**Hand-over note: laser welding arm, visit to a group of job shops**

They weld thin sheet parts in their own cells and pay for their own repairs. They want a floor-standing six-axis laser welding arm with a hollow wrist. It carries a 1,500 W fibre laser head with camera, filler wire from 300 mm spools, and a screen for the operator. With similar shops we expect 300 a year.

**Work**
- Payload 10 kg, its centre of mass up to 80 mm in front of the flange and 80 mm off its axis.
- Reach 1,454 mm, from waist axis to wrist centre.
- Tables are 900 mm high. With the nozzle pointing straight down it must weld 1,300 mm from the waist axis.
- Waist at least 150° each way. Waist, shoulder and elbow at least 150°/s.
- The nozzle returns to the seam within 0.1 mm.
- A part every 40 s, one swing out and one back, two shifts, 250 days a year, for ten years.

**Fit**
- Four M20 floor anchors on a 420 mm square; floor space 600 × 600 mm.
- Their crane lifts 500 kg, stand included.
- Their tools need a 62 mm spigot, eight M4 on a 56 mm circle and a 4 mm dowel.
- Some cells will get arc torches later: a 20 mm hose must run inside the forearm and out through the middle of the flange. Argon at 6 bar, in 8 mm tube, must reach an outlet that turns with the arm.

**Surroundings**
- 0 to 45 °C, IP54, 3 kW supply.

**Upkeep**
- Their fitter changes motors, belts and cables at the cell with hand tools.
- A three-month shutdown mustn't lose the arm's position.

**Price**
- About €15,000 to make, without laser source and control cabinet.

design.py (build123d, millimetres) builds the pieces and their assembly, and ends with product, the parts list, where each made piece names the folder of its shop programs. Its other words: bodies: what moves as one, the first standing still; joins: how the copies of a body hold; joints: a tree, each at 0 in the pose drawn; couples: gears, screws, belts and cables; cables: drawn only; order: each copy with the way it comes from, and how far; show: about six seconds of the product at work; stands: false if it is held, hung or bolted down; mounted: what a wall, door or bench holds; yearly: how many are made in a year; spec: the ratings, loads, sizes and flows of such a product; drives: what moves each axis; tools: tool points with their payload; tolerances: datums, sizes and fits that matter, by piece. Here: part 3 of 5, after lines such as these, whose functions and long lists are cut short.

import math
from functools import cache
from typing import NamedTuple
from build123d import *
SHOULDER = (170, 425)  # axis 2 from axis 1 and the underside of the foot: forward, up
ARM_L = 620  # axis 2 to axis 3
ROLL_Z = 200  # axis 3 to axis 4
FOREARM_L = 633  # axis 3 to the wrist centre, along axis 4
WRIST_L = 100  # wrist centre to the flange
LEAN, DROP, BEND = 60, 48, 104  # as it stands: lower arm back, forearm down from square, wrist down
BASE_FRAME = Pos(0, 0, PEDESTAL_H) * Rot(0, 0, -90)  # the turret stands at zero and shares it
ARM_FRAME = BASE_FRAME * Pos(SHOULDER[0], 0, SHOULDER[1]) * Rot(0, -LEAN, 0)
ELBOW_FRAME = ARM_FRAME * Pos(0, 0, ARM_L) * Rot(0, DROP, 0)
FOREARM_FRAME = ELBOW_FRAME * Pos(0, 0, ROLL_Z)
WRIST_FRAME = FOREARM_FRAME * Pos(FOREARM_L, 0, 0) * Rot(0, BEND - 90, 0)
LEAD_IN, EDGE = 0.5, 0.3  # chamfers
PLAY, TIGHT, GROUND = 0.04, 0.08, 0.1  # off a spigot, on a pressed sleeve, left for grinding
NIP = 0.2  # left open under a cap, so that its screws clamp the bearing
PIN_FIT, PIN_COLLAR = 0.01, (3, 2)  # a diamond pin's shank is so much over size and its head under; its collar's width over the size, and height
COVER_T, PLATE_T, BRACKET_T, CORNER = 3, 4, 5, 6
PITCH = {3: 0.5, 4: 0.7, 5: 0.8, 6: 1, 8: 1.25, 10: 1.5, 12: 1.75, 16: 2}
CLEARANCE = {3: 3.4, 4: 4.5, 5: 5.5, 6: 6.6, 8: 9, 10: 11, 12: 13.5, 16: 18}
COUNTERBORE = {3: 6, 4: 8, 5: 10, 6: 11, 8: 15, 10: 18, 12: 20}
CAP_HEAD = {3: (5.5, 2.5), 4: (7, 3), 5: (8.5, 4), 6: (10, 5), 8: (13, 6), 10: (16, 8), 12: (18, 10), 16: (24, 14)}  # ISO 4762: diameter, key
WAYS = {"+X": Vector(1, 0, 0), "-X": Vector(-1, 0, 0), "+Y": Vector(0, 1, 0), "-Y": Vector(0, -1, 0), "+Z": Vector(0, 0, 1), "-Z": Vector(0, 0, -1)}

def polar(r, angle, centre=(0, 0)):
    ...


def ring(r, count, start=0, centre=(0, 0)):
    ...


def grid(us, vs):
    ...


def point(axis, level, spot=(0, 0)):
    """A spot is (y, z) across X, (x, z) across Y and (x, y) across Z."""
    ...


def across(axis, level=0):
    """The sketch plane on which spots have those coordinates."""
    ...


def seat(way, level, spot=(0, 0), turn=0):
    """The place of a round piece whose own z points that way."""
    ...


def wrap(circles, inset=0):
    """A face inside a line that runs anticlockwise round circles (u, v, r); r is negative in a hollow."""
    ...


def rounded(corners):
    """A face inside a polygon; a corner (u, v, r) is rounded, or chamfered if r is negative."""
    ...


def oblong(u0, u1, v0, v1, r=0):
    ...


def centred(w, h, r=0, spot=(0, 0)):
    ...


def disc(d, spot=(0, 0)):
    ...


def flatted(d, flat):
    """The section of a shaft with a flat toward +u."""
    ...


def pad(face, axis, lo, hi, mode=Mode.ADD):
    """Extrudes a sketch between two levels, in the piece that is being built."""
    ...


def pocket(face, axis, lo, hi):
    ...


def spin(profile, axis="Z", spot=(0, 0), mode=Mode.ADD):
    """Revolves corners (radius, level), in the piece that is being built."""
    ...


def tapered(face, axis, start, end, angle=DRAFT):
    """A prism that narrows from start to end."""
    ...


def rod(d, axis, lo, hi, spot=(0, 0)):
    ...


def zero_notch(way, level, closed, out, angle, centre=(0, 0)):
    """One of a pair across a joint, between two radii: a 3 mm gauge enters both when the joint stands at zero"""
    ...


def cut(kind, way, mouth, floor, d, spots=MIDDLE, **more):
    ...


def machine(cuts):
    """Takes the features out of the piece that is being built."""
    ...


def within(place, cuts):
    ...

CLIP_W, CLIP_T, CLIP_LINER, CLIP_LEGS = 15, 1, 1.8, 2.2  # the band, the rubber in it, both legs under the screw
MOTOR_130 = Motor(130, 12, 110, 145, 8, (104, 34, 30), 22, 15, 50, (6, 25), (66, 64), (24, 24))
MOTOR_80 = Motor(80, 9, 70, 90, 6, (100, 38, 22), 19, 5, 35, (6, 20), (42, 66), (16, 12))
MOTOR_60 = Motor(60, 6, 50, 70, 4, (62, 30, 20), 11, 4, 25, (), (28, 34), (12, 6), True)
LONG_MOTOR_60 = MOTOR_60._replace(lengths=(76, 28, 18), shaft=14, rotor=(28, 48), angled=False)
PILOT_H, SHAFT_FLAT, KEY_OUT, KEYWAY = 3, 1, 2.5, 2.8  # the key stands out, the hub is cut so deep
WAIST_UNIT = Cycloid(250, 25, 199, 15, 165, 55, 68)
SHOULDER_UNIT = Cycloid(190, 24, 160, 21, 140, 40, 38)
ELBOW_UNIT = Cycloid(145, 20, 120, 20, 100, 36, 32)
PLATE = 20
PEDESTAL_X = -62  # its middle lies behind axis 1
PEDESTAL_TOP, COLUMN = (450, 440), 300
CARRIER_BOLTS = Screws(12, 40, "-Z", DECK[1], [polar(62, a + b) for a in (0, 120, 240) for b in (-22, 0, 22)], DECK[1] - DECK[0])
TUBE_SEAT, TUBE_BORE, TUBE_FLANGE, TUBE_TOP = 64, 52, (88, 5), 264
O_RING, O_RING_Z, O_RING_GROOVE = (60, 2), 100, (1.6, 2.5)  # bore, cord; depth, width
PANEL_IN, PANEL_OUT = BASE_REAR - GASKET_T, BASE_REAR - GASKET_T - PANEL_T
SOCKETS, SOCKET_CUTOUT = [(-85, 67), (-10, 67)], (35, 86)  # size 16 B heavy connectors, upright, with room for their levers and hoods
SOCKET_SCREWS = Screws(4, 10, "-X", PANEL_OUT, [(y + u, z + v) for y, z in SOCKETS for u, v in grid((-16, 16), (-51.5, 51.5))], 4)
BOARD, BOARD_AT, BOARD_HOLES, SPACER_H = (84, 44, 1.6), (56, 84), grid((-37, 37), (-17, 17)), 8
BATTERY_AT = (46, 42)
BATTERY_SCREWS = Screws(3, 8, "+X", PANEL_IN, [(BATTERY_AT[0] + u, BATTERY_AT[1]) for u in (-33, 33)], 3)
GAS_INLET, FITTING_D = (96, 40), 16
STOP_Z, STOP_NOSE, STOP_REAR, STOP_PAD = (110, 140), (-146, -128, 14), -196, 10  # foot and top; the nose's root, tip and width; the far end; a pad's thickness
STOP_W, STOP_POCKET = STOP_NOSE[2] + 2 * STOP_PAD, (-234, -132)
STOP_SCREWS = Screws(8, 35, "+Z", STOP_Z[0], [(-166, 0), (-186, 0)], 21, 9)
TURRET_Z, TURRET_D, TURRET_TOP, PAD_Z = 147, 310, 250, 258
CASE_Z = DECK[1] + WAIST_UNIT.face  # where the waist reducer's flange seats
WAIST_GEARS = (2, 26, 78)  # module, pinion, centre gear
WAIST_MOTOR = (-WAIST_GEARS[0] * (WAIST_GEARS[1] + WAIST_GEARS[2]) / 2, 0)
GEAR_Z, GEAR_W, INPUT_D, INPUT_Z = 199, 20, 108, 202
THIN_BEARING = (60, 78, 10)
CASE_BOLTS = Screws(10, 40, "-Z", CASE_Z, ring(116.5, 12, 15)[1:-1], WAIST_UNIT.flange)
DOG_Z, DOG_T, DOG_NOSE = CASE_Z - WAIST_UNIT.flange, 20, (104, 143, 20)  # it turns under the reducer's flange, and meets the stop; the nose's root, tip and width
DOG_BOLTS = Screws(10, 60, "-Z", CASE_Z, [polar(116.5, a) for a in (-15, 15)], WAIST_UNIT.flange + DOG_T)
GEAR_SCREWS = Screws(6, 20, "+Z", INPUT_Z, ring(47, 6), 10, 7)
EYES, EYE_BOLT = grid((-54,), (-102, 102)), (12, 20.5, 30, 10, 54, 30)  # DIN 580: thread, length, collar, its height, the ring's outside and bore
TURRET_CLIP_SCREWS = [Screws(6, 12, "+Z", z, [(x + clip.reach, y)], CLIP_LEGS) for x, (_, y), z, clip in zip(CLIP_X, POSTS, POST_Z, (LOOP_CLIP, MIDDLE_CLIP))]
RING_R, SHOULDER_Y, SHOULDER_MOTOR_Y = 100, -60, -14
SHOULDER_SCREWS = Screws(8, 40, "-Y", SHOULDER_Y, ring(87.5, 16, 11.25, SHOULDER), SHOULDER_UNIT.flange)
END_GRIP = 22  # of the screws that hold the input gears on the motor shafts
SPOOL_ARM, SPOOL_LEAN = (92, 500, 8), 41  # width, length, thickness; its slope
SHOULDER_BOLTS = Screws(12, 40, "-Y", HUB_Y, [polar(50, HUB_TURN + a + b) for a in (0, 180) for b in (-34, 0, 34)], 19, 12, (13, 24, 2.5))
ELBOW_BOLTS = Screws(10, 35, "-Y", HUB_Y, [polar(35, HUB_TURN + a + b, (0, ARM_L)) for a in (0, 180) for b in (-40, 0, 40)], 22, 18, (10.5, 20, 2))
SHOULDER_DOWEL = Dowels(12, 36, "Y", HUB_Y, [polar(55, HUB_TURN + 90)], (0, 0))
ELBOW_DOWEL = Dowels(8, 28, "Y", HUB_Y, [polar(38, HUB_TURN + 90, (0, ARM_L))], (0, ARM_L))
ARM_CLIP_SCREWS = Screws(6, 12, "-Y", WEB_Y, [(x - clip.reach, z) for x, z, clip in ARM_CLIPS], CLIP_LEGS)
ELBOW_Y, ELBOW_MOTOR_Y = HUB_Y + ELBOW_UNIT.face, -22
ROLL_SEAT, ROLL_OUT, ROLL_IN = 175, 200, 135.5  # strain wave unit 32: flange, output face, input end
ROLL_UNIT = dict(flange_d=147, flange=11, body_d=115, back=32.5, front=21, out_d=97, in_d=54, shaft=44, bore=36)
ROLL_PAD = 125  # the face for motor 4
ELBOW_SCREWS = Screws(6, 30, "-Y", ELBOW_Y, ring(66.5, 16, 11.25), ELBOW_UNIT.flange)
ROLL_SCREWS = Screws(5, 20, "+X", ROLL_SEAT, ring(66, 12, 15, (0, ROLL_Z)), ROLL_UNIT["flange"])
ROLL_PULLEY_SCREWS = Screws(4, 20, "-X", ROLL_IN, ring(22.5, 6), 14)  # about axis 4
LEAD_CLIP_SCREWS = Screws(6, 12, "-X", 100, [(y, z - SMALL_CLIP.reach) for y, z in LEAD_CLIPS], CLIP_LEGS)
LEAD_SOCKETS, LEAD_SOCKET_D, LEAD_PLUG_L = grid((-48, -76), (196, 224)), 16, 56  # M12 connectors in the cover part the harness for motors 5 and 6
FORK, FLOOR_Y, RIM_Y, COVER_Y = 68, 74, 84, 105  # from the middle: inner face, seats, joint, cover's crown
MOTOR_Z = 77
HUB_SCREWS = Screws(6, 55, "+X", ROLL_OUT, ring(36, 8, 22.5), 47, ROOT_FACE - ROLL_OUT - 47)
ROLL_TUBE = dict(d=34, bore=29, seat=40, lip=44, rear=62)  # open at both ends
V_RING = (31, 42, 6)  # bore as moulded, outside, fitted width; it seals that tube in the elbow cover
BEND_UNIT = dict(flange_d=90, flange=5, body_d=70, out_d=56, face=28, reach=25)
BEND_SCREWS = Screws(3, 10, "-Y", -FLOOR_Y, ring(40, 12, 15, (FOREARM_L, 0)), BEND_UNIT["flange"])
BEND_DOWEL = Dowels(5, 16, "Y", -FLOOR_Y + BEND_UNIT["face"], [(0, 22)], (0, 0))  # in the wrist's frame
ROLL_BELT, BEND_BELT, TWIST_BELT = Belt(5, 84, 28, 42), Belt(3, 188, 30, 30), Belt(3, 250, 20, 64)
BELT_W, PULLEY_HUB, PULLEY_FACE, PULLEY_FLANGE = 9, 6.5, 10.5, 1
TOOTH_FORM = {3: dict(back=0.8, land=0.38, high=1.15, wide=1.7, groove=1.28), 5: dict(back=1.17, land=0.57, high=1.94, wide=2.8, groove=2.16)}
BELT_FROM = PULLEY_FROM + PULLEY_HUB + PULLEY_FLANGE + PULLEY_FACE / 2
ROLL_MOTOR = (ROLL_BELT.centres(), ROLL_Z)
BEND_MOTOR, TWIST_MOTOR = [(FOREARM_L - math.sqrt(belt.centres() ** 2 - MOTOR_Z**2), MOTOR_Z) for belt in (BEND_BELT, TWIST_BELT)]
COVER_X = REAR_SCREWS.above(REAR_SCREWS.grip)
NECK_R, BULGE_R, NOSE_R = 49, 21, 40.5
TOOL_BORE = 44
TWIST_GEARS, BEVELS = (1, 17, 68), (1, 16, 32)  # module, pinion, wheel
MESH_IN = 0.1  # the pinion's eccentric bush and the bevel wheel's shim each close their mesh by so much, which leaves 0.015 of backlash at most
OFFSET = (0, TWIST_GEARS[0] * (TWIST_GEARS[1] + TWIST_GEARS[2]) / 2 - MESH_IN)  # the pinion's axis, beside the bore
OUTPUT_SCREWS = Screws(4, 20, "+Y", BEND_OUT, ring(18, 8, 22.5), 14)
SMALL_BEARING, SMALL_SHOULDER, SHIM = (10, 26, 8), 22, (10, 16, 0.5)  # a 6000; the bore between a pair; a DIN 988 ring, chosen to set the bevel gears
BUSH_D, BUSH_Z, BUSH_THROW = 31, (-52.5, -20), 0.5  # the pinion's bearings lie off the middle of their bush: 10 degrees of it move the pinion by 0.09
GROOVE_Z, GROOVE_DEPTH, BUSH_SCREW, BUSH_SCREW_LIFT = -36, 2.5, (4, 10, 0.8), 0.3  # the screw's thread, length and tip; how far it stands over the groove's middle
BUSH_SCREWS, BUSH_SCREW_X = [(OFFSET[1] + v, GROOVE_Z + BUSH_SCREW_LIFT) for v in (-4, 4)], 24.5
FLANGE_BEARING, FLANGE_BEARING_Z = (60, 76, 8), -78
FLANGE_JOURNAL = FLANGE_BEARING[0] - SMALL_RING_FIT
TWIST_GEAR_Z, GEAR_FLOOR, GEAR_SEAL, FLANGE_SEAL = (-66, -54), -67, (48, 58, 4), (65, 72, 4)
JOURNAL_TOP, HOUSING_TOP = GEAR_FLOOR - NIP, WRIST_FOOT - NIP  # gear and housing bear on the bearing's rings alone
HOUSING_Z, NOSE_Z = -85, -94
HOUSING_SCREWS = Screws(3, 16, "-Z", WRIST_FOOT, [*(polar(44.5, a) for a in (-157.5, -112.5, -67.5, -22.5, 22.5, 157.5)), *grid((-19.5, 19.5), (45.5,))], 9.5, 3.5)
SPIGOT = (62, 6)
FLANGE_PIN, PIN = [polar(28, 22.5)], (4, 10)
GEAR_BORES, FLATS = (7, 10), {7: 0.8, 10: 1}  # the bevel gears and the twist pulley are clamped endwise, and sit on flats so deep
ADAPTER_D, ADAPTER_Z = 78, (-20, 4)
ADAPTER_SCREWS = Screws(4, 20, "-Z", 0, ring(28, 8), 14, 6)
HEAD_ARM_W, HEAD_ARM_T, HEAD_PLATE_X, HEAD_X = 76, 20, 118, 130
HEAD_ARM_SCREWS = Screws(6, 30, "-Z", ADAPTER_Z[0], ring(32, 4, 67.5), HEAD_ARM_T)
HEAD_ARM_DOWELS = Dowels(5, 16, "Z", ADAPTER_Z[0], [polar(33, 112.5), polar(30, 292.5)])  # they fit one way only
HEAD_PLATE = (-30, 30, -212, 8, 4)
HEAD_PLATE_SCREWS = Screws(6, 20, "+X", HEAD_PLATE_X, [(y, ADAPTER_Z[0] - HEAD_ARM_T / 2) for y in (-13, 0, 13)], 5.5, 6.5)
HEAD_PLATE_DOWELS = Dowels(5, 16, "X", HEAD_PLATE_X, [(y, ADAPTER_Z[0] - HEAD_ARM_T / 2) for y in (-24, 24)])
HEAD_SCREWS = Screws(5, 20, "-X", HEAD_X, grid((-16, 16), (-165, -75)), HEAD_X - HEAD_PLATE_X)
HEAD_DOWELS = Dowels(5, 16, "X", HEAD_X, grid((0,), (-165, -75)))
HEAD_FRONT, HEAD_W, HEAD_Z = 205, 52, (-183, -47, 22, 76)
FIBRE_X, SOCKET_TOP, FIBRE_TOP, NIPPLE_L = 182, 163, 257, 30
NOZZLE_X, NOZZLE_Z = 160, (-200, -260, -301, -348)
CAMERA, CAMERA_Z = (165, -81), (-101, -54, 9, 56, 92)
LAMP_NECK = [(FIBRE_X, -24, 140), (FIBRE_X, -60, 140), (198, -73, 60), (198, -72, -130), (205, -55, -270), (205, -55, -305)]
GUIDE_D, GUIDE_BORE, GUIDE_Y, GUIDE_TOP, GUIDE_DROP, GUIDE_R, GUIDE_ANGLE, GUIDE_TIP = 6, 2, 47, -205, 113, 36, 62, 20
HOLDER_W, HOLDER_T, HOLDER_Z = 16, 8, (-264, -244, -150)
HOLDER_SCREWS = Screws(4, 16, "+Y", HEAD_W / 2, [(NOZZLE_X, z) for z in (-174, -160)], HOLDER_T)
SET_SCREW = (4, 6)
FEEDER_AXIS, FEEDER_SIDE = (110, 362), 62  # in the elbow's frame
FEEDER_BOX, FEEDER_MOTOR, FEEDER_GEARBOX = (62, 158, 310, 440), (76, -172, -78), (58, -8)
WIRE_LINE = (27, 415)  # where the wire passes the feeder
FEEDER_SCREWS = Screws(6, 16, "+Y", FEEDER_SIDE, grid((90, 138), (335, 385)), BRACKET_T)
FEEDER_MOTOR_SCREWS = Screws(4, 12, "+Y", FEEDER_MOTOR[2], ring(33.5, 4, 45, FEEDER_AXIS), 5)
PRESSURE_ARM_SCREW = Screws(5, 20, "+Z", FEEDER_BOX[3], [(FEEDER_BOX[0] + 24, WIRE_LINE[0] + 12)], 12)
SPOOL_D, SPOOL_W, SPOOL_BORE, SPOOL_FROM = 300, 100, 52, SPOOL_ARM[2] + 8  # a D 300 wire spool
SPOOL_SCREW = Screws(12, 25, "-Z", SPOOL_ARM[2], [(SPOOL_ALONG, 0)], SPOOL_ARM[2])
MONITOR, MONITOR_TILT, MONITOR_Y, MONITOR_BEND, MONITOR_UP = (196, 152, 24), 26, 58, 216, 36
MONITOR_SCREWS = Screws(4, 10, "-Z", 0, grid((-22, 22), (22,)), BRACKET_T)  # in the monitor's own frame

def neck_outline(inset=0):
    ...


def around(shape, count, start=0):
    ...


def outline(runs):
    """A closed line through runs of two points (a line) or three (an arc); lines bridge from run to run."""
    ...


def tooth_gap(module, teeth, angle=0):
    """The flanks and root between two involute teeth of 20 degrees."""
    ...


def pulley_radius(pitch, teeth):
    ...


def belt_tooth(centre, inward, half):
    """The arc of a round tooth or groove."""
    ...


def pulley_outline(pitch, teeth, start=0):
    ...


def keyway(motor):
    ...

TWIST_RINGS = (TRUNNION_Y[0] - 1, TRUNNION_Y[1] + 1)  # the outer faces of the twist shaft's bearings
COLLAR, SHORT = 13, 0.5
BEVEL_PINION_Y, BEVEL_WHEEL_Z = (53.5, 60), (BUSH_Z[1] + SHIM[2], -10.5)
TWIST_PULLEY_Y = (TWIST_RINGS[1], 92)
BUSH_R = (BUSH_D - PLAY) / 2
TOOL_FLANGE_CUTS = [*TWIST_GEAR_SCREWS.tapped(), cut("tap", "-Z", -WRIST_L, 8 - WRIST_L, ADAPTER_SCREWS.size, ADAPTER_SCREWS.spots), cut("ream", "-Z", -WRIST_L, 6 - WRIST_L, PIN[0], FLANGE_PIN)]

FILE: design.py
def tool_flange_profile():
    (spigot, high), track, journal = SPIGOT, FLANGE_SEAL[0] / 2, FLANGE_JOURNAL / 2
    return [(TOOL_BORE / 2, -WRIST_L, -LEAD_IN), ((spigot - PLAY) / 2, -WRIST_L, -EDGE), ((spigot - PLAY) / 2, high - WRIST_L), (track, high - WRIST_L, -EDGE), (track, FLANGE_BEARING_Z, -LEAD_IN),
            (journal, FLANGE_BEARING_Z), (journal, JOURNAL_TOP, -LEAD_IN), (TOOL_BORE / 2, JOURNAL_TOP, -EDGE)]


def make_tool_flange():
    with BuildPart() as flange:
        spin(tool_flange_profile())
        machine(TOOL_FLANGE_CUTS)
    return flange.part


ADAPTER_CUTS = [*ADAPTER_SCREWS.clear(), *HEAD_ARM_SCREWS.tapped(), cut("ream", "+Z", 0, -6, PIN[0], FLANGE_PIN), *HEAD_ARM_DOWELS.holes("-"),
                zero_notch("+Z", ADAPTER_Z[1], SPIGOT[0] / 2 + 4, ADAPTER_D / 2 + 4, 180)]


def adapter_profile():
    foot, top = ADAPTER_Z
    return [(TOOL_BORE / 2, foot, -LEAD_IN), (ADAPTER_D / 2, foot, -LEAD_IN), (ADAPTER_D / 2, top, -1), (SPIGOT[0] / 2, top, -LEAD_IN), (SPIGOT[0] / 2, 0), (TOOL_BORE / 2, 0)]


def make_tool_adapter():
    with BuildPart() as adapter:
        spin(adapter_profile())
        machine(ADAPTER_CUTS)
    return adapter.part


# ---------------------------------------------------------------- milled pieces
def waist_stop_outline():
    (root, tip, wide), half = STOP_NOSE, STOP_W / 2
    side = [(STOP_REAR, half, 2), (root - 6, half, 1), (root - 6, wide / 2, 6), (tip, wide / 2, 1)]
    return rounded(side + [(x, -y, r) for x, y, r in side[::-1]])


def make_waist_stop():
    with BuildPart() as stop:
        pad(waist_stop_outline(), "Z", *STOP_Z)
        machine(STOP_SCREWS.clear())
    return stop.part


def make_stop_pad():
    with BuildPart() as buffer:
        pad(oblong(*STOP_NOSE[:2], 0, STOP_PAD), "Z", *STOP_Z)
    return buffer.part


DOG_HOLES = [cut("drill", "+Z", DOG_Z, DOG_Z - DOG_T, CLEARANCE[DOG_BOLTS.size], DOG_BOLTS.spots, through=True)]


def dog_outline():
    root, tip, wide = DOG_NOSE
    side = [(root - 3, 44, 4), (119, 44, 4), (123.5, 28, 20), (125.5, wide / 2, 6), (tip, wide / 2, 1)]  # its wings pass inside the stop's nose
    return rounded(side + [(x, -y, r) for x, y, r in side[::-1]])


def dog_nose():
    root, tip, wide = DOG_NOSE
    return oblong(root, tip, -wide / 2, wide / 2, 1)


def make_waist_dog():
    with BuildPart() as dog:
        pad(dog_outline(), "Z", DOG_Z - DOG_T, DOG_Z)
        pad(dog_nose(), "Z", STOP_Z[0], DOG_Z - DOG_T)
        machine(DOG_HOLES)
    return dog.part


FLANGE_HOUSING_CUTS = [
    cut("bore", "+Z", HOUSING_TOP, NOSE_Z, FLANGE_BEARING[1] - 6, through=True),
    cut("bore", "+Z", HOUSING_TOP, FLANGE_BEARING_Z, FLANGE_BEARING[1], lead=EDGE),
    cut("bore", "-Z", NOSE_Z, NOSE_Z + FLANGE_SEAL[2] + 0.5, FLANGE_SEAL[1], lead=EDGE),
    *HOUSING_SCREWS.clear(), zero_notch("-Z", NOSE_Z, FLANGE_SEAL[1] / 2 + 2.5, NOSE_R + 4, 180),
]


def make_flange_housing():
    with BuildPart() as housing:
        pad(neck_outline(), "Z", HOUSING_Z, HOUSING_TOP)
        pad(disc(2 * NOSE_R), "Z", NOSE_Z, HOUSING_Z)
        machine(FLANGE_HOUSING_CUTS)
    return housing.part


HEAD_ARM_Z = (ADAPTER_Z[0] - HEAD_ARM_T, ADAPTER_Z[0])
HEAD_ARM_CUTS = [
    cut("bore", "+Z", *HEAD_ARM_Z[::-1], TOOL_BORE, through=True), HEAD_ARM_SCREWS.clear()[0].from_behind(), *HEAD_ARM_DOWELS.holes("+"), HEAD_ARM_DOWELS.recess("+"),
    cut("drill", "+Z", *HEAD_ARM_Z[::-1], COUNTERBORE[ADAPTER_SCREWS.size], ADAPTER_SCREWS.spots, through=True),  # the whole tool comes off by the adapter's screws
    *HEAD_PLATE_SCREWS.tapped(), *HEAD_PLATE_DOWELS.holes("+"), HEAD_PLATE_DOWELS.recess("+"),
]


def head_arm_outline():
    return oblong(-HEAD_ARM_W / 2, HEAD_PLATE_X, -HEAD_ARM_W / 2, HEAD_ARM_W / 2, 6)


def make_head_arm():
    with BuildPart() as arm:
        pad(head_arm_outline(), "Z", *HEAD_ARM_Z)
        machine(HEAD_ARM_CUTS)
    return arm.part


HEAD_PLATE_CUTS = [*HEAD_PLATE_SCREWS.clear(), HEAD_SCREWS.clear()[0].from_behind(),
                   *HEAD_DOWELS._replace(spots=HEAD_DOWELS.spots + HEAD_PLATE_DOWELS.spots).holes("+", HEAD_X - HEAD_PLATE_X), HEAD_DOWELS.recess("+")]


def make_head_plate():
    with BuildPart() as plate:
        pad(oblong(*HEAD_PLATE), "X", HEAD_PLATE_X, HEAD_X)
        machine(HEAD_PLATE_CUTS)
    return plate.part


HOLDER_Y, GUIDE_SCREW_Z = GUIDE_Y + GUIDE_D / 2 + SET_SCREW[1], sum(HOLDER_Z[:2]) / 2
GUIDE_HOLDER_CUTS = [
    *HOLDER_SCREWS.clear(), cut("drill", "-Z", *HOLDER_Z[:2], GUIDE_D + 0.1, [(NOZZLE_X, GUIDE_Y)], through=True),
    cut("tap", "+Y", HOLDER_Y, GUIDE_Y, SET_SCREW[0], [(NOZZLE_X, GUIDE_SCREW_Z)], through=True),
]


def guide_holder_outline():
    (foot, step, top), side = HOLDER_Z, HEAD_W / 2
    return rounded([(side, foot, 1), (HOLDER_Y, foot, 2), (HOLDER_Y, step, 2), (side + HOLDER_T, step, 6), (side + HOLDER_T, top, 2), (side, top, 1)])


def make_guide_holder():
    with BuildPart() as holder:
        pad(guide_holder_outline(), "X", NOZZLE_X - HOLDER_W / 2, NOZZLE_X + HOLDER_W / 2)
        machine(GUIDE_HOLDER_CUTS)
    return holder.part


def make_wire_guide():
    with BuildPart() as guide:
        with BuildLine(across("X", NOZZLE_X)) as path:
            drop = Line((GUIDE_Y, GUIDE_TOP), (GUIDE_Y, GUIDE_TOP - GUIDE_DROP))
            bend = JernArc(drop @ 1, drop % 1, GUIDE_R, -GUIDE_ANGLE)
            Line(bend @ 1, bend @ 1 + (bend % 1) * GUIDE_TIP)
        with BuildSketch(Plane((NOZZLE_X, GUIDE_Y, GUIDE_TOP))):
            Circle(GUIDE_D / 2)
            Circle(GUIDE_BORE / 2, mode=Mode.SUBTRACT)
        sweep(path=path.line)
    return guide.part


def make_battery_board():
    with BuildPart() as board:
        pad(centred(*BOARD[:2], 2), "Z", 0, BOARD[2])
        with Locations(*BOARD_HOLES):
            Hole(1.6)
    return board.part


# ---------------------------------------------------------------- bought drives
def motor_section(motor, inset=1):
    """Eight flats, which leave room for the screws in the flange's corners."""
    return rounded([(*spot, 2) for spot in ring((motor.frame / 2 - inset) / math.cos(math.pi / 8), 8, 22.5)])


def plug_levels(motor):
    """Where the power plug and the signal plug stand along the motor, on its +x side."""
    stator, brake, encoder = motor.lengths
    return motor.plug[0] / 2 + 3 - stator, -stator - brake - encoder / 2 + 1


def plug(motor, level):
    d, high = motor.plug
    if motor.angled:
        return pad(centred(d + 2, d, 2, (0, level)), "X", motor.frame / 2 - 8, motor.frame / 2 + high)
    spin([(0, motor.frame / 2 - 8), (d / 2, motor.frame / 2 - 8), (d / 2, motor.frame / 2 + high, -1), (0, motor.frame / 2 + high)], "X", (0, level))


def motor_stator(motor):
    rear, journal, gap = -motor.lengths[0], motor.shaft / 2 + 3.05, motor.rotor[0] / 2 + 0.5
    with BuildPart() as stator:
        pad(centred(motor.frame, motor.frame, motor.frame / 13), "Z", -motor.flange, 0)
        pad(motor_section(motor), "Z", rear, -motor.flange)
        spin([(0, 0), ((motor.pilot - PLAY) / 2, 0), ((motor.pilot - PLAY) / 2, PILOT_H, -LEAD_IN), (0, PILOT_H)])
        if motor.key:  # cooling ribs
            with BuildSketch(Plane.XY.offset(rear + 4)):
                with PolarLocations(motor.frame / 2, 8):
                    with GridLocations(1, motor.frame / 10, 1, 3):
                        Rectangle(8, motor.frame / 20)
            extrude(amount=-rear - 8 - motor.flange, mode=Mode.SUBTRACT)
        plug(motor, plug_levels(motor)[0])
        spin([(0, PILOT_H), (journal, PILOT_H), (journal, -14), (gap, -14), (gap, rear + 8), (journal, rear + 8), (journal, rear), (0, rear)], mode=Mode.SUBTRACT)
        with Locations(*motor.spots()):
            Hole(CLEARANCE[motor.screw] / 2)
    return stator.part


def shaft_thread(motor):
    return [cut("tap", "+Z", motor.reach, motor.reach - 2.25 * motor.screw - 2, motor.screw)] if motor.key else []


def motor_rotor(motor):
    (d, length), r, rear = motor.rotor, (motor.shaft - PLAY / 2) / 2, -sum(motor.lengths[:2])
    journal = motor.shaft / 2 + 3
    with BuildPart() as rotor:
        spin([(0, rear + 1), (journal, rear + 1), (journal, -16 - length), (d / 2, -16 - length), (d / 2, -16), (journal, -16), (journal, motor.shoulder), (r, motor.shoulder), (r, motor.reach, -LEAD_IN), (0, motor.reach)])
        if motor.key:
            wide, long = motor.key
            pad(centred(wide - PLAY / 2, long, wide / 2 - 0.1, (0, motor.reach - 5 - long / 2)), "X", r - 2, r + KEY_OUT)
            machine(shaft_thread(motor))
        else:
            pocket(oblong(r - SHAFT_FLAT, r + 1, -r, r), "Z", motor.shoulder, motor.reach)
    return rotor.part


def motor_brake(motor):
    front, rear = -motor.lengths[0], -sum(motor.lengths[:2])
    with BuildPart() as brake:
        pad(motor_section(motor), "Z", rear, front)
        chamfer(brake.faces().sort_by(Axis.Z)[-1].edges(), 1)
        pocket(disc(motor.shaft + 6.1), "Z", rear, front)
    return brake.part


def motor_encoder(motor):
    front, rear, r = -sum(motor.lengths[:2]), -sum(motor.lengths), motor.frame / 2 - 3
    with BuildPart() as encoder:
        spin([(0, front), (r, front), (r, rear, motor.frame / 20), (0, rear)])
        plug(motor, plug_levels(motor)[1])
    return encoder.part


@cache
def make_motor(motor):
    """Stator, rotor, brake and encoder."""
    return motor_stator(motor), motor_rotor(motor), motor_brake(motor), motor_encoder(motor)


def cycloid_case(unit, input_d, holes):
    body, room, front = (unit.body_d - PLAY) / 2, unit.carrier_d / 2 + 0.03, unit.face - 6
    with BuildPart() as case:
        spin([(input_d / 2 + 0.03, -unit.back), (body, -unit.back, -1), (body, 0), (unit.flange_d / 2, 0, -1), (unit.flange_d / 2, unit.flange, -1), (body, unit.flange), (body, front, -1),
              (room, front), (room, 4 - unit.back), (input_d / 2 + 0.03, 4 - unit.back)])
        machine(holes)
    return case.part


def cycloid_carrier(unit, threads):
    r = (unit.carrier_d - PLAY) / 2
    with BuildPart() as carrier:
        spin([(unit.bore / 2, 5 - unit.back), (r, 5 - unit.back), (r, unit.face, -LEAD_IN), (unit.bore / 2, unit.face, -1)])
        machine(threads)
    return carrier.part


def input_gear(unit, motor):
    """The reducer's input gear, in the motor's frame: it is keyed to the shaft and drawn up by an end screw."""
    r, bore, end = unit.bore / 2 - 1, motor.shaft / 2, motor.reach + END_GRIP
    with BuildPart() as gear:
        spin([(bore, motor.shoulder, -LEAD_IN), (r, motor.shoulder, -LEAD_IN), (r, end, -1), (CLEARANCE[motor.screw] / 2, end), (CLEARANCE[motor.screw] / 2, motor.reach + 1), (bore, motor.reach + 1)])
        pocket(keyway(motor), "Z", motor.shoulder, motor.reach + 1)
    return gear.part


WAIST_SEAT, SHOULDER_SEAT, ELBOW_SEAT = seat("-Z", CASE_Z), seat("-Y", SHOULDER_Y, SHOULDER), seat("-Y", ELBOW_Y)
SHOULDER_HUB, ELBOW_HUB = seat("-Y", SHOULDER_Y), seat("-Y", ELBOW_Y, (0, ARM_L))  # the same seats, in the lower arm's frame
WAIST_THREADS, WAIST_INPUT_THREADS = within(WAIST_SEAT, CARRIER_BOLTS.tapped()), within(WAIST_SEAT, GEAR_SCREWS.tapped())
SHOULDER_THREADS, ELBOW_THREADS = within(SHOULDER_HUB, SHOULDER_BOLTS.tapped()), within(ELBOW_HUB, ELBOW_BOLTS.tapped())


def make_waist_reducer():
    """Case, carrier and input."""
    top, foot = CASE_Z - INPUT_Z, 4.5 - WAIST_UNIT.back
    with BuildPart() as ring_gear:
        spin([(WAIST_UNIT.bore / 2, top), ((INPUT_D - PLAY) / 2, top, -LEAD_IN), ((INPUT_D - PLAY) / 2, foot), (WAIST_UNIT.bore / 2, foot)])
        machine(WAIST_INPUT_THREADS)
    return cycloid_case(WAIST_UNIT, INPUT_D, within(WAIST_SEAT, CASE_BOLTS._replace(spots=CASE_BOLTS.spots + DOG_BOLTS.spots).clear())), cycloid_carrier(WAIST_UNIT, WAIST_THREADS), ring_gear.part


def make_shoulder_reducer():
    unit = SHOULDER_UNIT
    return cycloid_case(unit, unit.bore - 2, within(SHOULDER_SEAT, SHOULDER_SCREWS.clear())), cycloid_carrier(unit, SHOULDER_THREADS + within(SHOULDER_HUB, SHOULDER_DOWEL.holes("-"))), input_gear(unit, MOTOR_130)


def make_elbow_reducer():
    unit = ELBOW_UNIT
    return cycloid_case(unit, unit.bore - 2, within(ELBOW_SEAT, ELBOW_SCREWS.clear())), cycloid_carrier(unit, ELBOW_THREADS + within(ELBOW_HUB, ELBOW_DOWEL.holes("-"))), input_gear(unit, MOTOR_80)


ROLL_INPUT_THREADS = ROLL_PULLEY_SCREWS.tapped(through=6.5)


def make_roll_reducer():
    """Housing, output and hollow input, about the forearm's x axis."""
    body, out, shaft, bore = ((ROLL_UNIT[key] - PLAY) / 2 for key in ("body_d", "out_d", "shaft", "bore"))
    rear, flange, rim, end = ROLL_SEAT - ROLL_UNIT["back"], ROLL_SEAT + ROLL_UNIT["flange"], ROLL_UNIT["flange_d"] / 2, (ROLL_UNIT["in_d"] - PLAY) / 2
    with BuildPart() as housing:
        spin([(shaft + 0.05, rear), (body, rear, -1), (body, ROLL_SEAT), (rim, ROLL_SEAT), (rim, flange, -LEAD_IN), (body, flange), (body, ROLL_SEAT + ROLL_UNIT["front"], -LEAD_IN),
              (out + 0.05, ROLL_SEAT + ROLL_UNIT["front"]), (out + 0.05, ROLL_SEAT), (shaft + 0.05, ROLL_SEAT)], "X")
        machine(within(Pos(0, 0, ROLL_Z), ROLL_SCREWS.clear()))
    with BuildPart() as output:
        spin([(shaft + 0.05, ROLL_SEAT + 0.5), (out, ROLL_SEAT + 0.5), (out, ROLL_OUT, -LEAD_IN), (shaft + 0.05, ROLL_OUT)], "X")
        machine(HUB_SCREWS.tapped())
    with BuildPart() as wave:
        spin([(bore, ROLL_IN), (end, ROLL_IN, -LEAD_IN), (end, rear - 0.5), (shaft, rear - 0.5), (shaft, ROLL_OUT - 1), (bore, ROLL_OUT - 1)], "X")
        machine(ROLL_INPUT_THREADS)
    return housing.part, output.part, wave.part


BEND_SEAT = seat("-Y", -FLOOR_Y, (FOREARM_L, 0))
BEND_THREADS = within(seat("-Y", -FLOOR_Y), OUTPUT_SCREWS.tapped())


def make_bend_reducer():
    """Housing, output and input shaft; the shaft points to +z, as a motor's does."""
    body, out, flange, face, r = (BEND_UNIT["body_d"] - PLAY) / 2, (BEND_UNIT["out_d"] - PLAY) / 2, BEND_UNIT["flange"], -BEND_UNIT["face"], (MOTOR_60.shaft - PLAY / 2) / 2
    with BuildPart() as housing:
        spin([(r + 3.05, 1), (r + 3.05, MOTOR_60.shoulder), (13, MOTOR_60.shoulder), (13, flange), (BEND_UNIT["flange_d"] / 2, flange, -LEAD_IN), (BEND_UNIT["flange_d"] / 2, 0), (body, 0), (body, face + 6, -LEAD_IN),
              (out + 0.05, face + 6), (out + 0.05, 1)])
        machine(within(BEND_SEAT, BEND_SCREWS.clear()))
    with BuildPart() as output:
        spin([(0, face), (out, face, -LEAD_IN), (out, 0), (25.5, 0), (25.5, -12), (0, -12)])
        machine(BEND_THREADS + within(seat("-Y", -FLOOR_Y), BEND_DOWEL.holes("+")))
    with BuildPart() as wave:
        spin([(0, -11), (25, -11), (25, 0), (r + 3, 0), (r + 3, MOTOR_60.shoulder), (r, MOTOR_60.shoulder), (r, BEND_UNIT["reach"], -LEAD_IN), (0, BEND_UNIT["reach"])])
        pocket(oblong(r - SHAFT_FLAT, r + 1, -r, r), "Z", MOTOR_60.shoulder, BEND_UNIT["reach"])
    return housing.part, output.part, wave.part


# ---------------------------------------------------------------- belts, pulleys and bevel gears
def make_belt(belt):
    """Its middle plane is z = 0; the small pulley stands at the origin, the large one on +x."""
    (r1, r2), form, runs = belt.radii(), TOOTH_FORM[belt.pitch], []
    pulleys, half = [(0, 0, r1), (belt.centres(), 0, r2)], form["wide"] / 2
    line = wrap(pulleys).outer_wire()
    first, step = line.param_at_point((-r1, 0)), (half + 0.05) / line.length
    for u in (first + k / belt.teeth for k in range(belt.teeth)):
        before, on, after = (line @ ((u + du) % 1) for du in (-step, 0, step))
        inward = Vector(0, 0, 1).cross(after - before).normalized()
        runs += [[before + inward * form["land"]], belt_tooth(on + inward * (form["land"] + form["high"] - half), inward, half), [after + inward * form["land"]]]
    with BuildPart() as band:
        pad(Face(wrap(pulleys, -form["back"]).outer_wire(), [outline(runs)]), "Z", -BELT_W / 2, BELT_W / 2)
    return band.part


SET_SCREW_Z = -PULLEY_FACE / 2 - PULLEY_FLANGE - PULLEY_HUB / 2


def pulley_thread(motor):
    return [cut("tap", "+X", motor.shaft / 2 + 5.5, motor.shaft / 2 - SHAFT_FLAT, SET_SCREW[0], [(0, SET_SCREW_Z)], through=True)]


def make_motor_pulley(pitch, teeth, motor=MOTOR_60):
    """With flanges, and a hub whose set screw bears on the shaft's flat."""
    half, outer = PULLEY_FACE / 2, PULLEY_FACE / 2 + PULLEY_FLANGE
    with BuildPart() as pulley:
        pad(pulley_outline(pitch, teeth), "Z", -half, half)
        for side in (-1, 1):
            pad(disc(2 * pulley_radius(pitch, teeth) + 5), "Z", side * half, side * outer)
        pad(disc(motor.shaft + 11), "Z", -outer - PULLEY_HUB, -outer)
        pocket(flatted(motor.shaft, SHAFT_FLAT), "Z", -outer - PULLEY_HUB, outer)
        machine(pulley_thread(motor))
    return pulley.part


def make_twist_pulley():
    """In the wrist's frame: it sits on the twist shaft's flat, against the bearing."""
    (inner, floor), middle = TWIST_PULLEY_Y, FLOOR_Y + BELT_FROM
    slope = BEND - 90 - math.degrees(math.atan2(MOTOR_Z, FOREARM_L - TWIST_MOTOR[0]))
    with BuildPart() as pulley:
        pad(pulley_outline(TWIST_BELT.pitch, TWIST_BELT.large, slope), "Y", middle - PULLEY_FACE / 2, middle + PULLEY_FACE / 2)
        pad(disc(COLLAR + 2), "Y", inner, middle)
        pocket(flatted(GEAR_BORES[1], FLATS[GEAR_BORES[1]]), "Y", inner, floor)
        pocket(disc(40), "Y", floor, middle + PULLEY_FACE / 2)
    return pulley.part


def bevel_gear(teeth, mate, bore, blank, start):
    """A straight bevel gear on +z, with its apex at the origin; blank lists its corners behind and before the teeth."""
    module, cone = BEVELS[0], math.atan2(teeth, mate)
    heel, out = Vector(teeth, 0, mate) * (module / 2), Vector(math.cos(cone), 0, -math.sin(cone))
    tip, root = heel + out * module, heel - out * (1.6 * module)
    virtual = teeth / math.cos(cone)  # the spur gear that has the same teeth at the heel
    gap = Plane(heel - out * (module * virtual / 2), x_dir=out, z_dir=heel) * outline([*tooth_gap(module, virtual), [(module * (virtual / 2 + 2), 0)]])
    cutter = Solid.make_loft([scale(gap, f, about=(0, 0, 0), mode=Mode.PRIVATE).wire() for f in (0.55, 1.25)], ruled=True)
    toe = blank[-1][1]
    with BuildPart() as gear:
        spin([(tip.X * toe / tip.Z, toe), (tip.X, tip.Z), (root.X, root.Z), *blank])
        add(around(cutter, teeth, start), mode=Mode.SUBTRACT)
        pocket(flatted(bore, FLATS[bore]), "Z", 0, 30)
    return gear.part


def make_bevel_pinion():
    front, back = (y - OFFSET[1] for y in BEVEL_PINION_Y)
    return bevel_gear(*BEVELS[1:], GEAR_BORES[0], [(COLLAR / 2, back), (0, back), (0, front)], 0)


def make_bevel_wheel():
    back, floor = (MESH_IN - z for z in BEVEL_WHEEL_Z)
    blank = [(15, 12), (10, 15), (SHIM[1] / 2, back - 1), (SHIM[1] / 2, back), (0, back), (0, floor), (8, floor), (8, 7), (11, 7), (11.6, 5.1)]
    return bevel_gear(*BEVELS[:0:-1], GEAR_BORES[1], blank, 180 / BEVELS[2])


# ---------------------------------------------------------------- standard parts
def make_bearing(bore, outside, wide):
    """Inner and outer ring, with what lies between them."""
    r0, r3 = bore / 2, outside / 2
    r1, r2 = r0 + (r3 - r0) / 3, r3 - (r3 - r0) / 3
    with BuildPart() as inner:
        spin([(r0, 0, -EDGE), (r1, 0), (r1, wide), (r0, wide, -EDGE)])
    with BuildPart() as outer:
        spin([(r1 + 0.05, EDGE), (r2, EDGE), (r2, 0), (r3, 0, -EDGE), (r3, wide, -EDGE), (r2, wide), (r2, wide - EDGE), (r1 + 0.05, wide - EDGE)])
    return inner.part, outer.part


def make_lip_seal(shaft, outside, wide):
    """Its air side lies on z = 0; its lip is drawn a tenth into the shaft."""
    r, h = shaft / 2 - 0.1, (outside - shaft) / 2 + 0.1
    corners = [(0.93, 0), (1, 0.1), (1, 1), (0.74, 1), (0.74, 0.28), (0.3, 0.28), (0.34, 0.95), (0.2, 0.95), (0, 0.76), (0, 0.68), (0.16, 0)]
    with BuildPart() as seal:
        spin([(r + a * h, b * wide) for a, b in corners])
    return seal.part


def make_v_ring():
    """Its lip, on z = 0, is drawn a tenth into the face that it seals."""
    r, (_, outside, wide) = ROLL_TUBE["d"] / 2 - 0.5, V_RING
    with BuildPart() as seal:
        spin([(r, 1.8), (r + 1, 1.8), (outside / 2 - 0.8, -0.1), (outside / 2, -0.1), (r + 1.6, 2.6), (outside / 2, 2.6), (outside / 2, 4), (r + 1.5, wide), (r, wide)])
    return seal.part


def make_o_ring():
    with BuildPart() as o_ring:
        Torus(TUBE_SEAT / 2 - O_RING_GROOVE[0] / 2, O_RING[1] / 2)
    return o_ring.part


def hexagon(flats):
    return rounded(ring(flats / math.sqrt(3), 6))


@cache
def make_cap_screw(size, length):
    (head, key), r = CAP_HEAD[size], size / 2
    with BuildPart() as screw:
        spin([(0, -length), (r, -length, -size / 10), (r, 0), (head / 2, 0), (head / 2, size, -size / 10), (0, size)])
        pocket(hexagon(key), "Z", size / 2, size)
    return screw.part


def make_set_screw():
    size, length = SET_SCREW
    with BuildPart() as screw:
        spin([(0, -length), (size / 2, -length, -0.45), (size / 2, 0), (0, 0)])
        pocket(hexagon(size / 2), "Z", -2.3, 0)
    return screw.part


def make_cone_screw():
    """Its cone would meet in z = 0."""
    size, length, tip = BUSH_SCREW
    top = length + tip / 2
    with BuildPart() as screw:
        spin([(0, tip / 2), (tip / 2, tip / 2), (size / 2, size / 2), (size / 2, top), (0, top)])
        pocket(hexagon(size / 2), "Z", top - 2.3, top)
    return screw.part


def make_eye_bolt():
    d, length, collar, high, outside, bore = EYE_BOLT
    wire = (outside - bore) / 2
    with BuildPart() as eye:
        spin([(0, -length), (d / 2, -length, -0.6 * PITCH[d]), (d / 2, 0), (collar / 2, 0), (collar / 2, 0.45 * high), (0.49 * collar, 0.45 * high), (0.28 * wire, high), (0, high)])
        with Locations(seat("+Y", 0, (0, outside / 2 - 1))):
            Torus((outside - wire) / 2, wire / 2)
    return eye.part


def make_clip(clip):
    """Band and lining: the lower leg lies on z = 0, the bundle runs along y, and the screw stands on the origin."""
    r, bend, high, upper, end = clip.height() - CLIP_T / 2, 2, clip.height(), CLIP_LEGS - CLIP_T / 2, CLIP_W / 2
    fall = math.asin((high - upper - bend) / (r + bend))
    knee, fall = (r + bend) * math.cos(fall) - clip.reach, math.degrees(fall)
    with BuildPart() as band:
        with BuildLine(Plane.XZ) as path:
            Line((end, CLIP_T / 2), (-clip.reach, CLIP_T / 2))
            CenterArc((-clip.reach, high), r, -90, -270 - fall)
            CenterArc((knee, upper + bend), bend, 180 - fall, 90 + fall)
            Line((knee, upper), (end, upper))
        with BuildSketch(Plane((end, 0, CLIP_T / 2), x_dir=(0, 1, 0), z_dir=(-1, 0, 0))):
            Rectangle(CLIP_W, CLIP_T)
        sweep(path=path.line)
        pocket(disc(6.4), "Z", 0, CLIP_LEGS)
        fillet(band.edges().filter_by(Axis.Z).group_by(Axis.X)[-1], 0.4 * CLIP_W)
    with BuildPart() as lining:
        with BuildSketch(Plane.YZ.offset(-clip.reach)) as channel:
            add(oblong(-end - 1.2, end + 1.2, -0.8, CLIP_T + CLIP_LINER))
            add([oblong(-end - 0.05, end + 0.05, -0.05, CLIP_T + 0.05), oblong(2 - end, end - 2, -1.1, 0.1)], mode=Mode.SUBTRACT)
        extrude(amount=clip.run)
        revolve(channel.sketch, Axis((-clip.reach, 0, high), (0, 1, 0)), clip.arc)
        split(bisect_by=Plane.XY)
    return band.part, lining.part


def make_lead_socket():
    """An M12 panel socket: its hexagon lies on z = 0."""
    with BuildPart() as socket:
        spin([(0, -12), (LEAD_SOCKET_D / 2, -12, -1), (LEAD_SOCKET_D / 2, 0), (7.5, 0), (7.5, 14, -LEAD_IN), (6, 14), (6, 6), (0, 6)])
        pad(hexagon(19), "Z", 0, 4)
    return socket.part


def make_lead_plug():
    """It is moulded on its lead, and stands as it does in its socket; its coupling screw is drawn in one with it"""
    with BuildPart() as plug_body:
        spin([(0, 7), (6, 7, -LEAD_IN), (6, 14.5), (8, 14.5, -LEAD_IN), (8, 26, -LEAD_IN), (7, 26), (7, LEAD_PLUG_L - 12), (4, LEAD_PLUG_L), (0, LEAD_PLUG_L)])
    return plug_body.part


def make_washer(bore, outside, thick):
    with BuildPart() as washer:
        spin([(bore / 2, 0), (outside / 2, 0), (outside / 2, thick), (bore / 2, thick)])
    return washer.part


def make_dowel(d, length):
    with BuildPart() as dowel:
        spin([(0, 0), (d / 2, 0, -d / 10), (d / 2, length, -d / 10), (0, length)])
    return dowel.part


def make_diamond_pin(d, length):
    """A shank, a collar, and a head that is relieved along x and bears on two lands."""
    shank, collar, head, top = (d + PIN_FIT) / 2, (d + PIN_COLLAR[0]) / 2, (d - PIN_FIT) / 2, length / 2 - NIP
    with BuildPart() as pin:
        spin([(0, 0), (shank, 0, -d / 10), (shank, top - PIN_COLLAR[1]), (collar, top - PIN_COLLAR[1]), (collar, top), (head, top), (head, length, -d / 10), (0, length)])
        for side in (-d, d):
            pocket(rounded([(0.4 * side, 0), (0.1 * side, 0.6 * d), (side, 0), (0.1 * side, -0.6 * d)]), "Z", top, length)
    return pin.part


def make_screw_plug(d, length, collar, thick, key):
    with BuildPart() as screw:
        spin([(0, -length), (d / 2, -length, -0.7), (d / 2, 0), (collar / 2, 0), (collar / 2, thick, -LEAD_IN), (0, thick)])
        pocket(hexagon(key), "Z", -1, thick)
    return screw.part


def make_spacer():
    with BuildPart() as spacer:
        pad(hexagon(5.5), "Z", 0, SPACER_H)
        pad(disc(3), "Z", -6, 0)
        pocket(disc(3), "Z", SPACER_H - 6, SPACER_H)
    return spacer.part

def make_grommet(hole, bore, flange):
    """The plate's outer face lies on z = 0."""
    with BuildPart() as grommet:
        spin([(bore / 2, 2, 0.6), (flange / 2, 2, 1), (flange / 2, 0), (hole / 2, 0), (hole / 2, -COVER_T), (hole / 2 + 1.5, -COVER_T), (hole / 2, -COVER_T - 2), (bore / 2, -COVER_T - 2, 0.6)])
    return grommet.part


def make_union():
    """A bulkhead union for 8 mm tube: its hexagon lies on z = 0."""
    with BuildPart() as union:
        spin([(4, -16), (FITTING_D / 2, -16, -1), (FITTING_D / 2, 12), (6, 12), (6, 15), (7, 15), (7, 17), (4, 17)])
        pad(hexagon(19) - disc(8), "Z", 0, 6)
    return union.part


def make_union_nut():
    with BuildPart() as nut:
        pad(hexagon(19) - disc(FITTING_D), "Z", 0, 5)
    return nut.part


def make_socket():
    """A size 16 B bulkhead housing with its insert, and a lever at each end that pivots on its long sides; it lies on z = 0."""
    with BuildPart() as socket:
        pad(centred(43, 113, 4), "Z", 0, SOCKET_SCREWS.grip)
        pad(centred(39, 93, 5), "Z", 0, 29)
        pad(centred(32, 78, 2), "Z", -18, 0)
        pocket(centred(33, 84, 3), "Z", 14, 29)
        for end, side in grid((-1, 1), (-1, 1)):
            pad(wrap([(end * 24, 14, 5), (end * 61, 27, 3)]), "X", side * 25, side * 28.5)
            add(rod(6, "X", side * 19, side * 26, (end * 24, 14)))
            add(rod(5, "X", 0, side * 26, (end * 61, 27)))
        with Locations((0, 0, 14)), GridLocations(12, 8, 2, 8):
            Cylinder(1.25, 10, align=(Align.CENTER, Align.CENTER, Align.MIN))
        machine(within(seat("-X", PANEL_OUT, SOCKETS[0]), SOCKET_SCREWS._replace(spots=SOCKET_SCREWS.spots[:4]).clear()))
    return socket.part


def make_battery():
    """A size C lithium cell in its holder."""
    with BuildPart() as battery:
        pad(centred(74, 28, 3), "Z", 0, BATTERY_SCREWS.grip)
        pad(centred(56, 28, 1), "Z", 0, 14)
        spin([(0, -25), (13, -25, 1), (13, 25, 1), (0, 25)], "X", (0, 16))
        machine(within(seat("+X", PANEL_IN, BATTERY_AT), BATTERY_SCREWS.clear()))
    return battery.part


# ---------------------------------------------------------------- laser head, wire feed and monitor
HEAD_THREADS = [*HEAD_SCREWS.tapped(), *HOLDER_SCREWS.tapped()]


def sunk_heads(places, size=3):
    """The heads of a bought unit's own screws, flush in their counterbores."""
    d, key = CAP_HEAD[size]
    for place in places:
        for face in (disc(d + 1) - disc(d), hexagon(key)):
            extrude(place * face, amount=-2, mode=Mode.SUBTRACT)


def make_laser_head():
    (foot, joint, mirror_top, top), half, (block, knife, tube, _) = HEAD_Z, HEAD_W / 2, NOZZLE_Z
    with BuildPart() as head:
        pad(oblong(HEAD_X, HEAD_FRONT, -half, half, 3), "Z", foot, joint - 1)  # beam splitter, lens and window drawers
        pad(oblong(HEAD_X + 2, HEAD_FRONT - 2, 2 - half, half - 2, 3), "Z", joint - 1, joint)
        for inset, lo, hi in ((0, joint, mirror_top), (1, mirror_top, mirror_top + 1), (0, mirror_top + 1, top)):  # mirror block, seam, collimator
            pad(oblong(2 * FIBRE_X - HEAD_FRONT + inset, HEAD_FRONT - inset, inset - half, half - inset, 4), "Z", lo, hi)
        pad(oblong(HEAD_X + 3, FIBRE_X, 3 - half, half - 3, 6), "Z", joint, mirror_top)
        spin([(0, mirror_top), (13, mirror_top), (13, top - 6, -2), (0, top - 6)], "Z", (HEAD_X + 15, 0))  # wobble motor
        pad(centred(18, 20, 1, (173, 10)), "Y", -half, -half - 2)  # the mirror's cover
        pad(rounded([(-22, -60, 2), (22, -60, 2), (22, -110, 2)]), "X", HEAD_FRONT, HEAD_FRONT + 1.5)  # the beam splitter's
        for level, high in ((-130, 10), (-150, 14)):
            pad(centred(HEAD_W - 12, high, 2, (0, level)), "X", HEAD_FRONT, HEAD_FRONT + 3)
        pocket(oblong(HEAD_X + 4, HEAD_X + 48, -128, -108, 2), "Y", -half, 1.5 - half)
        for level in (-123, -118, -113):  # vent
            pocket(centred(38, 2.5, 1, (HEAD_X + 26, level)), "Y", -half, 4 - half)
        spin([(0, top), (21, top), (21, 118), (19, 120), (19, 125), (24, 125, -1), (24, 155, -2), (15, 155), (15, SOCKET_TOP), (0, SOCKET_TOP)], "Z", (FIBRE_X, 0))  # QBH socket
        pad(centred(48, 46, 5, (NOZZLE_X, 0)), "Z", block, foot)
        spin([(0, block), (20, block), (20, knife, -2), (14, knife), (14, tube), (0, tube)], "Z", (NOZZLE_X, 0))
        pocket(centred(16, 38, 4, (0, (block + knife) / 2)), "X", NOZZLE_X - 22, NOZZLE_X + 22)  # air curtain
        sunk_heads([seat("-Y", -half - 2, (173, 10)), *(seat("-Y", -half, (x, foot + 6)) for x in (141, 178)), *(seat("+X", HEAD_FRONT, (y, foot + 6)) for y in (-17, 17)),
                    *(seat("+X", HEAD_FRONT + 3, (y, -150)) for y in (-15, 15))])
        sunk_heads([Pos(FIBRE_X, 0) * Rot(0, 0, -50) * seat("+X", 24, (0, 136))], 4)  # it locks the socket's ring
        machine(HEAD_THREADS + HEAD_DOWELS.holes("-"))
    return head.part


def make_nozzle():
    top, tip = NOZZLE_Z[2:]
    with BuildPart() as nozzle:
        spin([(7, top), (11, top), (11, top - 12), (4, tip), (2.5, tip)], "Z", (NOZZLE_X, 0))
    return nozzle.part


def nipple(side, r):
    """A spot so far along one of the fibre plug's two water nipples, which slope up."""
    return FIBRE_X, *polar(r, 90 - side * 45, (0, SOCKET_TOP + 3))


def make_fibre_plug():
    with BuildPart() as fibre:
        spin([(0, SOCKET_TOP), (13, SOCKET_TOP), (13, SOCKET_TOP + 18, -1), (11, SOCKET_TOP + 18), (11, FIBRE_TOP - 14), (7, FIBRE_TOP), (0, FIBRE_TOP)], "Z", (FIBRE_X, 0))
        for side in (-1, 1):
            root = Vector(nipple(side, 6))
            extrude(Plane(root, z_dir=Vector(nipple(side, NIPPLE_L)) - root) * disc(8), amount=NIPPLE_L - 6)
    return fibre.part


def make_camera():
    (x, y), (foot, mirror_top, lens_top, top, _) = CAMERA, CAMERA_Z
    with BuildPart() as camera:
        pad(oblong(x - 20, x + 20, foot + 2, mirror_top - 5, 3), "Y", y + 10, -HEAD_W / 2)
        pad(rounded([(y + 14, foot, 2), (y + 14, mirror_top, 2), (y - 38, mirror_top, 2), (y - 38, foot + 24, 2), (y - 16, foot, 2)]), "X", x - 23, x + 23)
        spin([(0, mirror_top), (22, mirror_top), (22, -22), (23.5, -22), (23.5, -4), (21, -4), (21, lens_top), (0, lens_top)], "Z", CAMERA)
        spin([(0, 0), (23, 0), (23, 4), (0, 4)], "Z", CAMERA)  # the lens's fluted locking ring
        for spot in ring(23, 24, 0, CAMERA):
            pocket(disc(2, spot), "Z", 0, 4)
        pad(centred(42, 42, 3, CAMERA), "Z", lens_top, top)
        sunk_heads([seat("+X", x + 20, spot) for spot in ((-58, -65), (-32, -72), (-32, -93))])
        spin([(0, top), (5, top), (5, top + 16, -2), (0, top + 16)], "Z", (x - 14, y - 14))  # supply plug
    return camera.part


def make_camera_plug():
    (x, y), (foot, top) = CAMERA, CAMERA_Z[3:]
    with BuildPart() as video:
        pad(rounded([(y + v, z, 2) for v, z in ((-17, foot), (17, foot), (17, foot + 14), (9, foot + 14), (7, top), (-7, top), (-9, foot + 14), (-17, foot + 14))]), "X", x, x + 16)
        for side in (-1, 1):  # thumb screws
            spin([(0, foot), (2, foot), (2, foot + 20), (3, foot + 20), (3, top - 2, -0.5), (0, top - 2)], "Z", (x + 8, y + side * 12.5))
    return video.part


def make_lamp():
    (x, y, z), root = LAMP_NECK[-1], LAMP_NECK[0]
    with BuildPart() as lamp:
        with BuildLine() as neck:
            FilletPolyline(*LAMP_NECK, radius=24)
        with BuildSketch(Plane(root, z_dir=(0, -1, 0))):
            Circle(3.5)
        sweep(path=neck.line)
        spin([(0, root[1]), (7, root[1]), (7, root[1] - 8, -1), (0, root[1] - 8)], "Y", root[::2])
        spin([(0, z + 2), (7, z + 2), (21, z - 22, 50), (12, z - 52, 5), (0, z - 52)], "Z", (x, y))
    return lamp.part


FEEDER_THREADS = [*FEEDER_SCREWS.tapped(), *PRESSURE_ARM_SCREW.tapped()]


def make_feeder():
    (x0, x1, z0, z1), (d, side) = FEEDER_BOX, FEEDER_GEARBOX
    flange, joint, neck = FEEDER_MOTOR[0] / 2, FEEDER_MOTOR[2], FEEDER_MOTOR_SCREWS.above(FEEDER_MOTOR_SCREWS.grip)
    with BuildPart() as feeder:
        pad(oblong(x0, x1, z0, z1, 14), "Y", side, FEEDER_SIDE)
        spin([(0, joint), (flange, joint), (flange, neck), (d / 2, neck), (d / 2, side - 14), (d / 2 + 8, side - 14, -1), (d / 2 + 8, side), (0, side)], "Y", FEEDER_AXIS)
        spin([(0, x0 - 16), (7, x0 - 16, -2), (7, x1 + 16, -2), (0, x1 + 16)], "X", WIRE_LINE)  # inlet and outlet
        machine([*FEEDER_THREADS, *FEEDER_MOTOR_SCREWS.clear()])
    return feeder.part


def make_pressure_arm():
    """It presses the feeder's rolls on the wire, as its knob is set."""
    (x0, x1, _, top), y = FEEDER_BOX, WIRE_LINE[0]
    with BuildPart() as arm:
        pad(oblong(x0 + 8, x1 - 8, y - 6, y + 32, 4), "Z", top, top + 12)
        spin([(0, top), (4, top), (4, top + 36), (10, top + 36), (10, top + 54), (14, top + 54), (14, top + 66, 3), (0, top + 66)], "Z", (FEEDER_AXIS[0], y + 26))
        machine(PRESSURE_ARM_SCREW.clear())
    return arm.part


def make_feeder_motor():
    d, rear, front = FEEDER_MOTOR
    with BuildPart() as motor:
        spin([(0, front), (d / 2, front, -1), (d / 2, rear, -5), (10, rear), (10, rear - 3), (0, rear - 3)], "Y", FEEDER_AXIS)
        machine(FEEDER_MOTOR_SCREWS.tapped())
    return motor.part


SPINDLE_TOP = SPOOL_FROM + SPOOL_W


def make_spool_spindle():
    r = SPOOL_BORE / 2 - 0.25
    with BuildPart() as spindle:
        spin([(0, SPOOL_ARM[2]), (44, SPOOL_ARM[2]), (44, SPOOL_FROM), (r, SPOOL_FROM), (r, SPINDLE_TOP - 1, -1), (24, SPINDLE_TOP - 1), (24, SPINDLE_TOP + 14, -1), (0, SPINDLE_TOP + 14)], "Z", SPOOL_SCREW.spots[0])
        machine(SPOOL_SCREW.tapped())
    return spindle.part


def make_spool_nut():
    with BuildPart() as nut:
        spin([(24, SPINDLE_TOP), (36, SPINDLE_TOP), (36, SPINDLE_TOP + 14, 3), (24, SPINDLE_TOP + 14)], "Z", SPOOL_SCREW.spots[0])
    return nut.part


def make_spool():
    rim, wire, cheek = SPOOL_D / 2, 118, 5
    with BuildPart() as spool:
        spin([(SPOOL_BORE / 2, SPOOL_FROM), (rim, SPOOL_FROM, 2), (rim, SPOOL_FROM + cheek, 2), (wire, SPOOL_FROM + cheek), (wire, SPINDLE_TOP - cheek), (rim, SPINDLE_TOP - cheek, 2), (rim, SPINDLE_TOP, 2), (SPOOL_BORE / 2, SPINDLE_TOP)], "Z", SPOOL_SCREW.spots[0])
        with BuildSketch(Plane(point("Z", SPOOL_FROM, SPOOL_SCREW.spots[0]))):
            with PolarLocations(70, 6):
                Circle(26)
        extrude(amount=SPOOL_W, mode=Mode.SUBTRACT)
    return spool.part


def make_monitor():
    w, h, t = MONITOR
    with BuildPart() as monitor:
        pad(centred(w, h, 3), "Z", 0, t)
        add(tapered(centred(w - 28, h - 32, 3, (0, 3)), "Z", t + 0.5, t - 3, 30), mode=Mode.SUBTRACT)  # screen
        with Locations((24, 9 - h / 2, t)), GridLocations(16, 1, 6, 1):
            Cylinder(3, 2)  # buttons
        machine(MONITOR_SCREWS.tapped())
    return monitor.part


# ---------------------------------------------------------------- places of the drives
def belt_frame(frame, way, level, small, large):
    """At a motor's flange: z along its shaft, x toward the driven pulley."""
    return frame * Plane(point(way, level, small), x_dir=point(way, level, large) - point(way, level, small), z_dir=WAYS[way]).location


def plain(v):
    return [round(c, 5) + 0 for c in v]


def where(frame, *spot):
    return plain((frame * Pos(*spot)).position)


def heading(frame, way):
    return plain((frame * Pos(WAYS[way])).position - frame.position)


WAIST_AT, SHOULDER_AT = BASE_FRAME * seat("-Z", PAD_Z, WAIST_MOTOR, -90), BASE_FRAME * seat("-Y", SHOULDER_MOTOR_Y, SHOULDER, 180)
ELBOW_AT, ROLL_AT = ELBOW_FRAME * seat("-Y", ELBOW_MOTOR_Y, turn=90), ELBOW_FRAME * seat("-X", ROLL_PAD + PLATE_T, ROLL_MOTOR, 90)
BEND_AT, TWIST_AT = FOREARM_FRAME * seat("-Y", -FLOOR_Y, BEND_MOTOR, 180), FOREARM_FRAME * seat("+Y", FLOOR_Y, TWIST_MOTOR)
ROLL_LINE = belt_frame(ELBOW_FRAME, "-X", ROLL_PAD + PLATE_T, ROLL_MOTOR, (0, ROLL_Z))
BEND_LINE = belt_frame(FOREARM_FRAME, "-Y", -FLOOR_Y, BEND_MOTOR, (FOREARM_L, 0))
TWIST_LINE = belt_frame(FOREARM_FRAME, "+Y", FLOOR_Y, TWIST_MOTOR, (FOREARM_L, 0))
BEND_INPUT_AT = BEND_LINE * Pos(BEND_BELT.centres(), 0)
ON_BELT = Pos(0, 0, BELT_FROM)
SET_SCREWS = [line * ON_BELT * seat("+X", motor.shaft / 2 - SHAFT_FLAT + SET_SCREW[1], (0, SET_SCREW_Z))
              for line, motor in ((ROLL_LINE, LONG_MOTOR_60), (BEND_LINE, MOTOR_60), (BEND_INPUT_AT, MOTOR_60), (TWIST_LINE, MOTOR_60))]
PINION_AT = BASE_FRAME * Pos(*WAIST_MOTOR) * Rot(0, 0, 180 / WAIST_GEARS[1])  # a tooth stands in the centre gear's gap
TWIST_PINION_AT = WRIST_FRAME * Pos(*OFFSET) * Rot(0, 0, 90)
GEAR_BEARING_AT = BASE_FRAME * Pos(0, 0, GEAR_Z + GEAR_W - THIN_BEARING[2])
PEDESTAL_SIDES = [Pos(0, -PEDESTAL_X, PLATE) * Rot(0, 0, turn) * Pos(0, COLUMN / 2) for turn in (0, 90, 180, 270)]
SMALL_BEARINGS = [WRIST_FRAME * place for place in (seat("+Y", TWIST_RINGS[0]), seat("-Y", TWIST_RINGS[1]), seat("+Z", BUSH_Z[0], OFFSET), seat("-Z", BUSH_Z[1], OFFSET))]
CONE_SCREWS = [WRIST_FRAME * seat("+X", BUSH_THROW + BUSH_R - GROOVE_DEPTH + BUSH_SCREW_LIFT, spot) for spot in BUSH_SCREWS]
TURRET_CLIPS = [BASE_FRAME * screw.places(0)[0] for screw in TURRET_CLIP_SCREWS]
TUNNEL_CLIPS = [ARM_FRAME * place * Rot(0, 0, 180) for place in ARM_CLIP_SCREWS.places(0)]
LOOP_CLIPS = [TURRET_CLIPS[0], TUNNEL_CLIPS[0]]
SMALL_CLIPS = [ELBOW_FRAME * place * Rot(0, 0, 90) for place in LEAD_CLIP_SCREWS.places(0)]
LEAD_SEATS = [ELBOW_FRAME * seat("-X", COVER_X, spot) for spot in LEAD_SOCKETS]  # power, then signal, of motor 5 and of motor 6
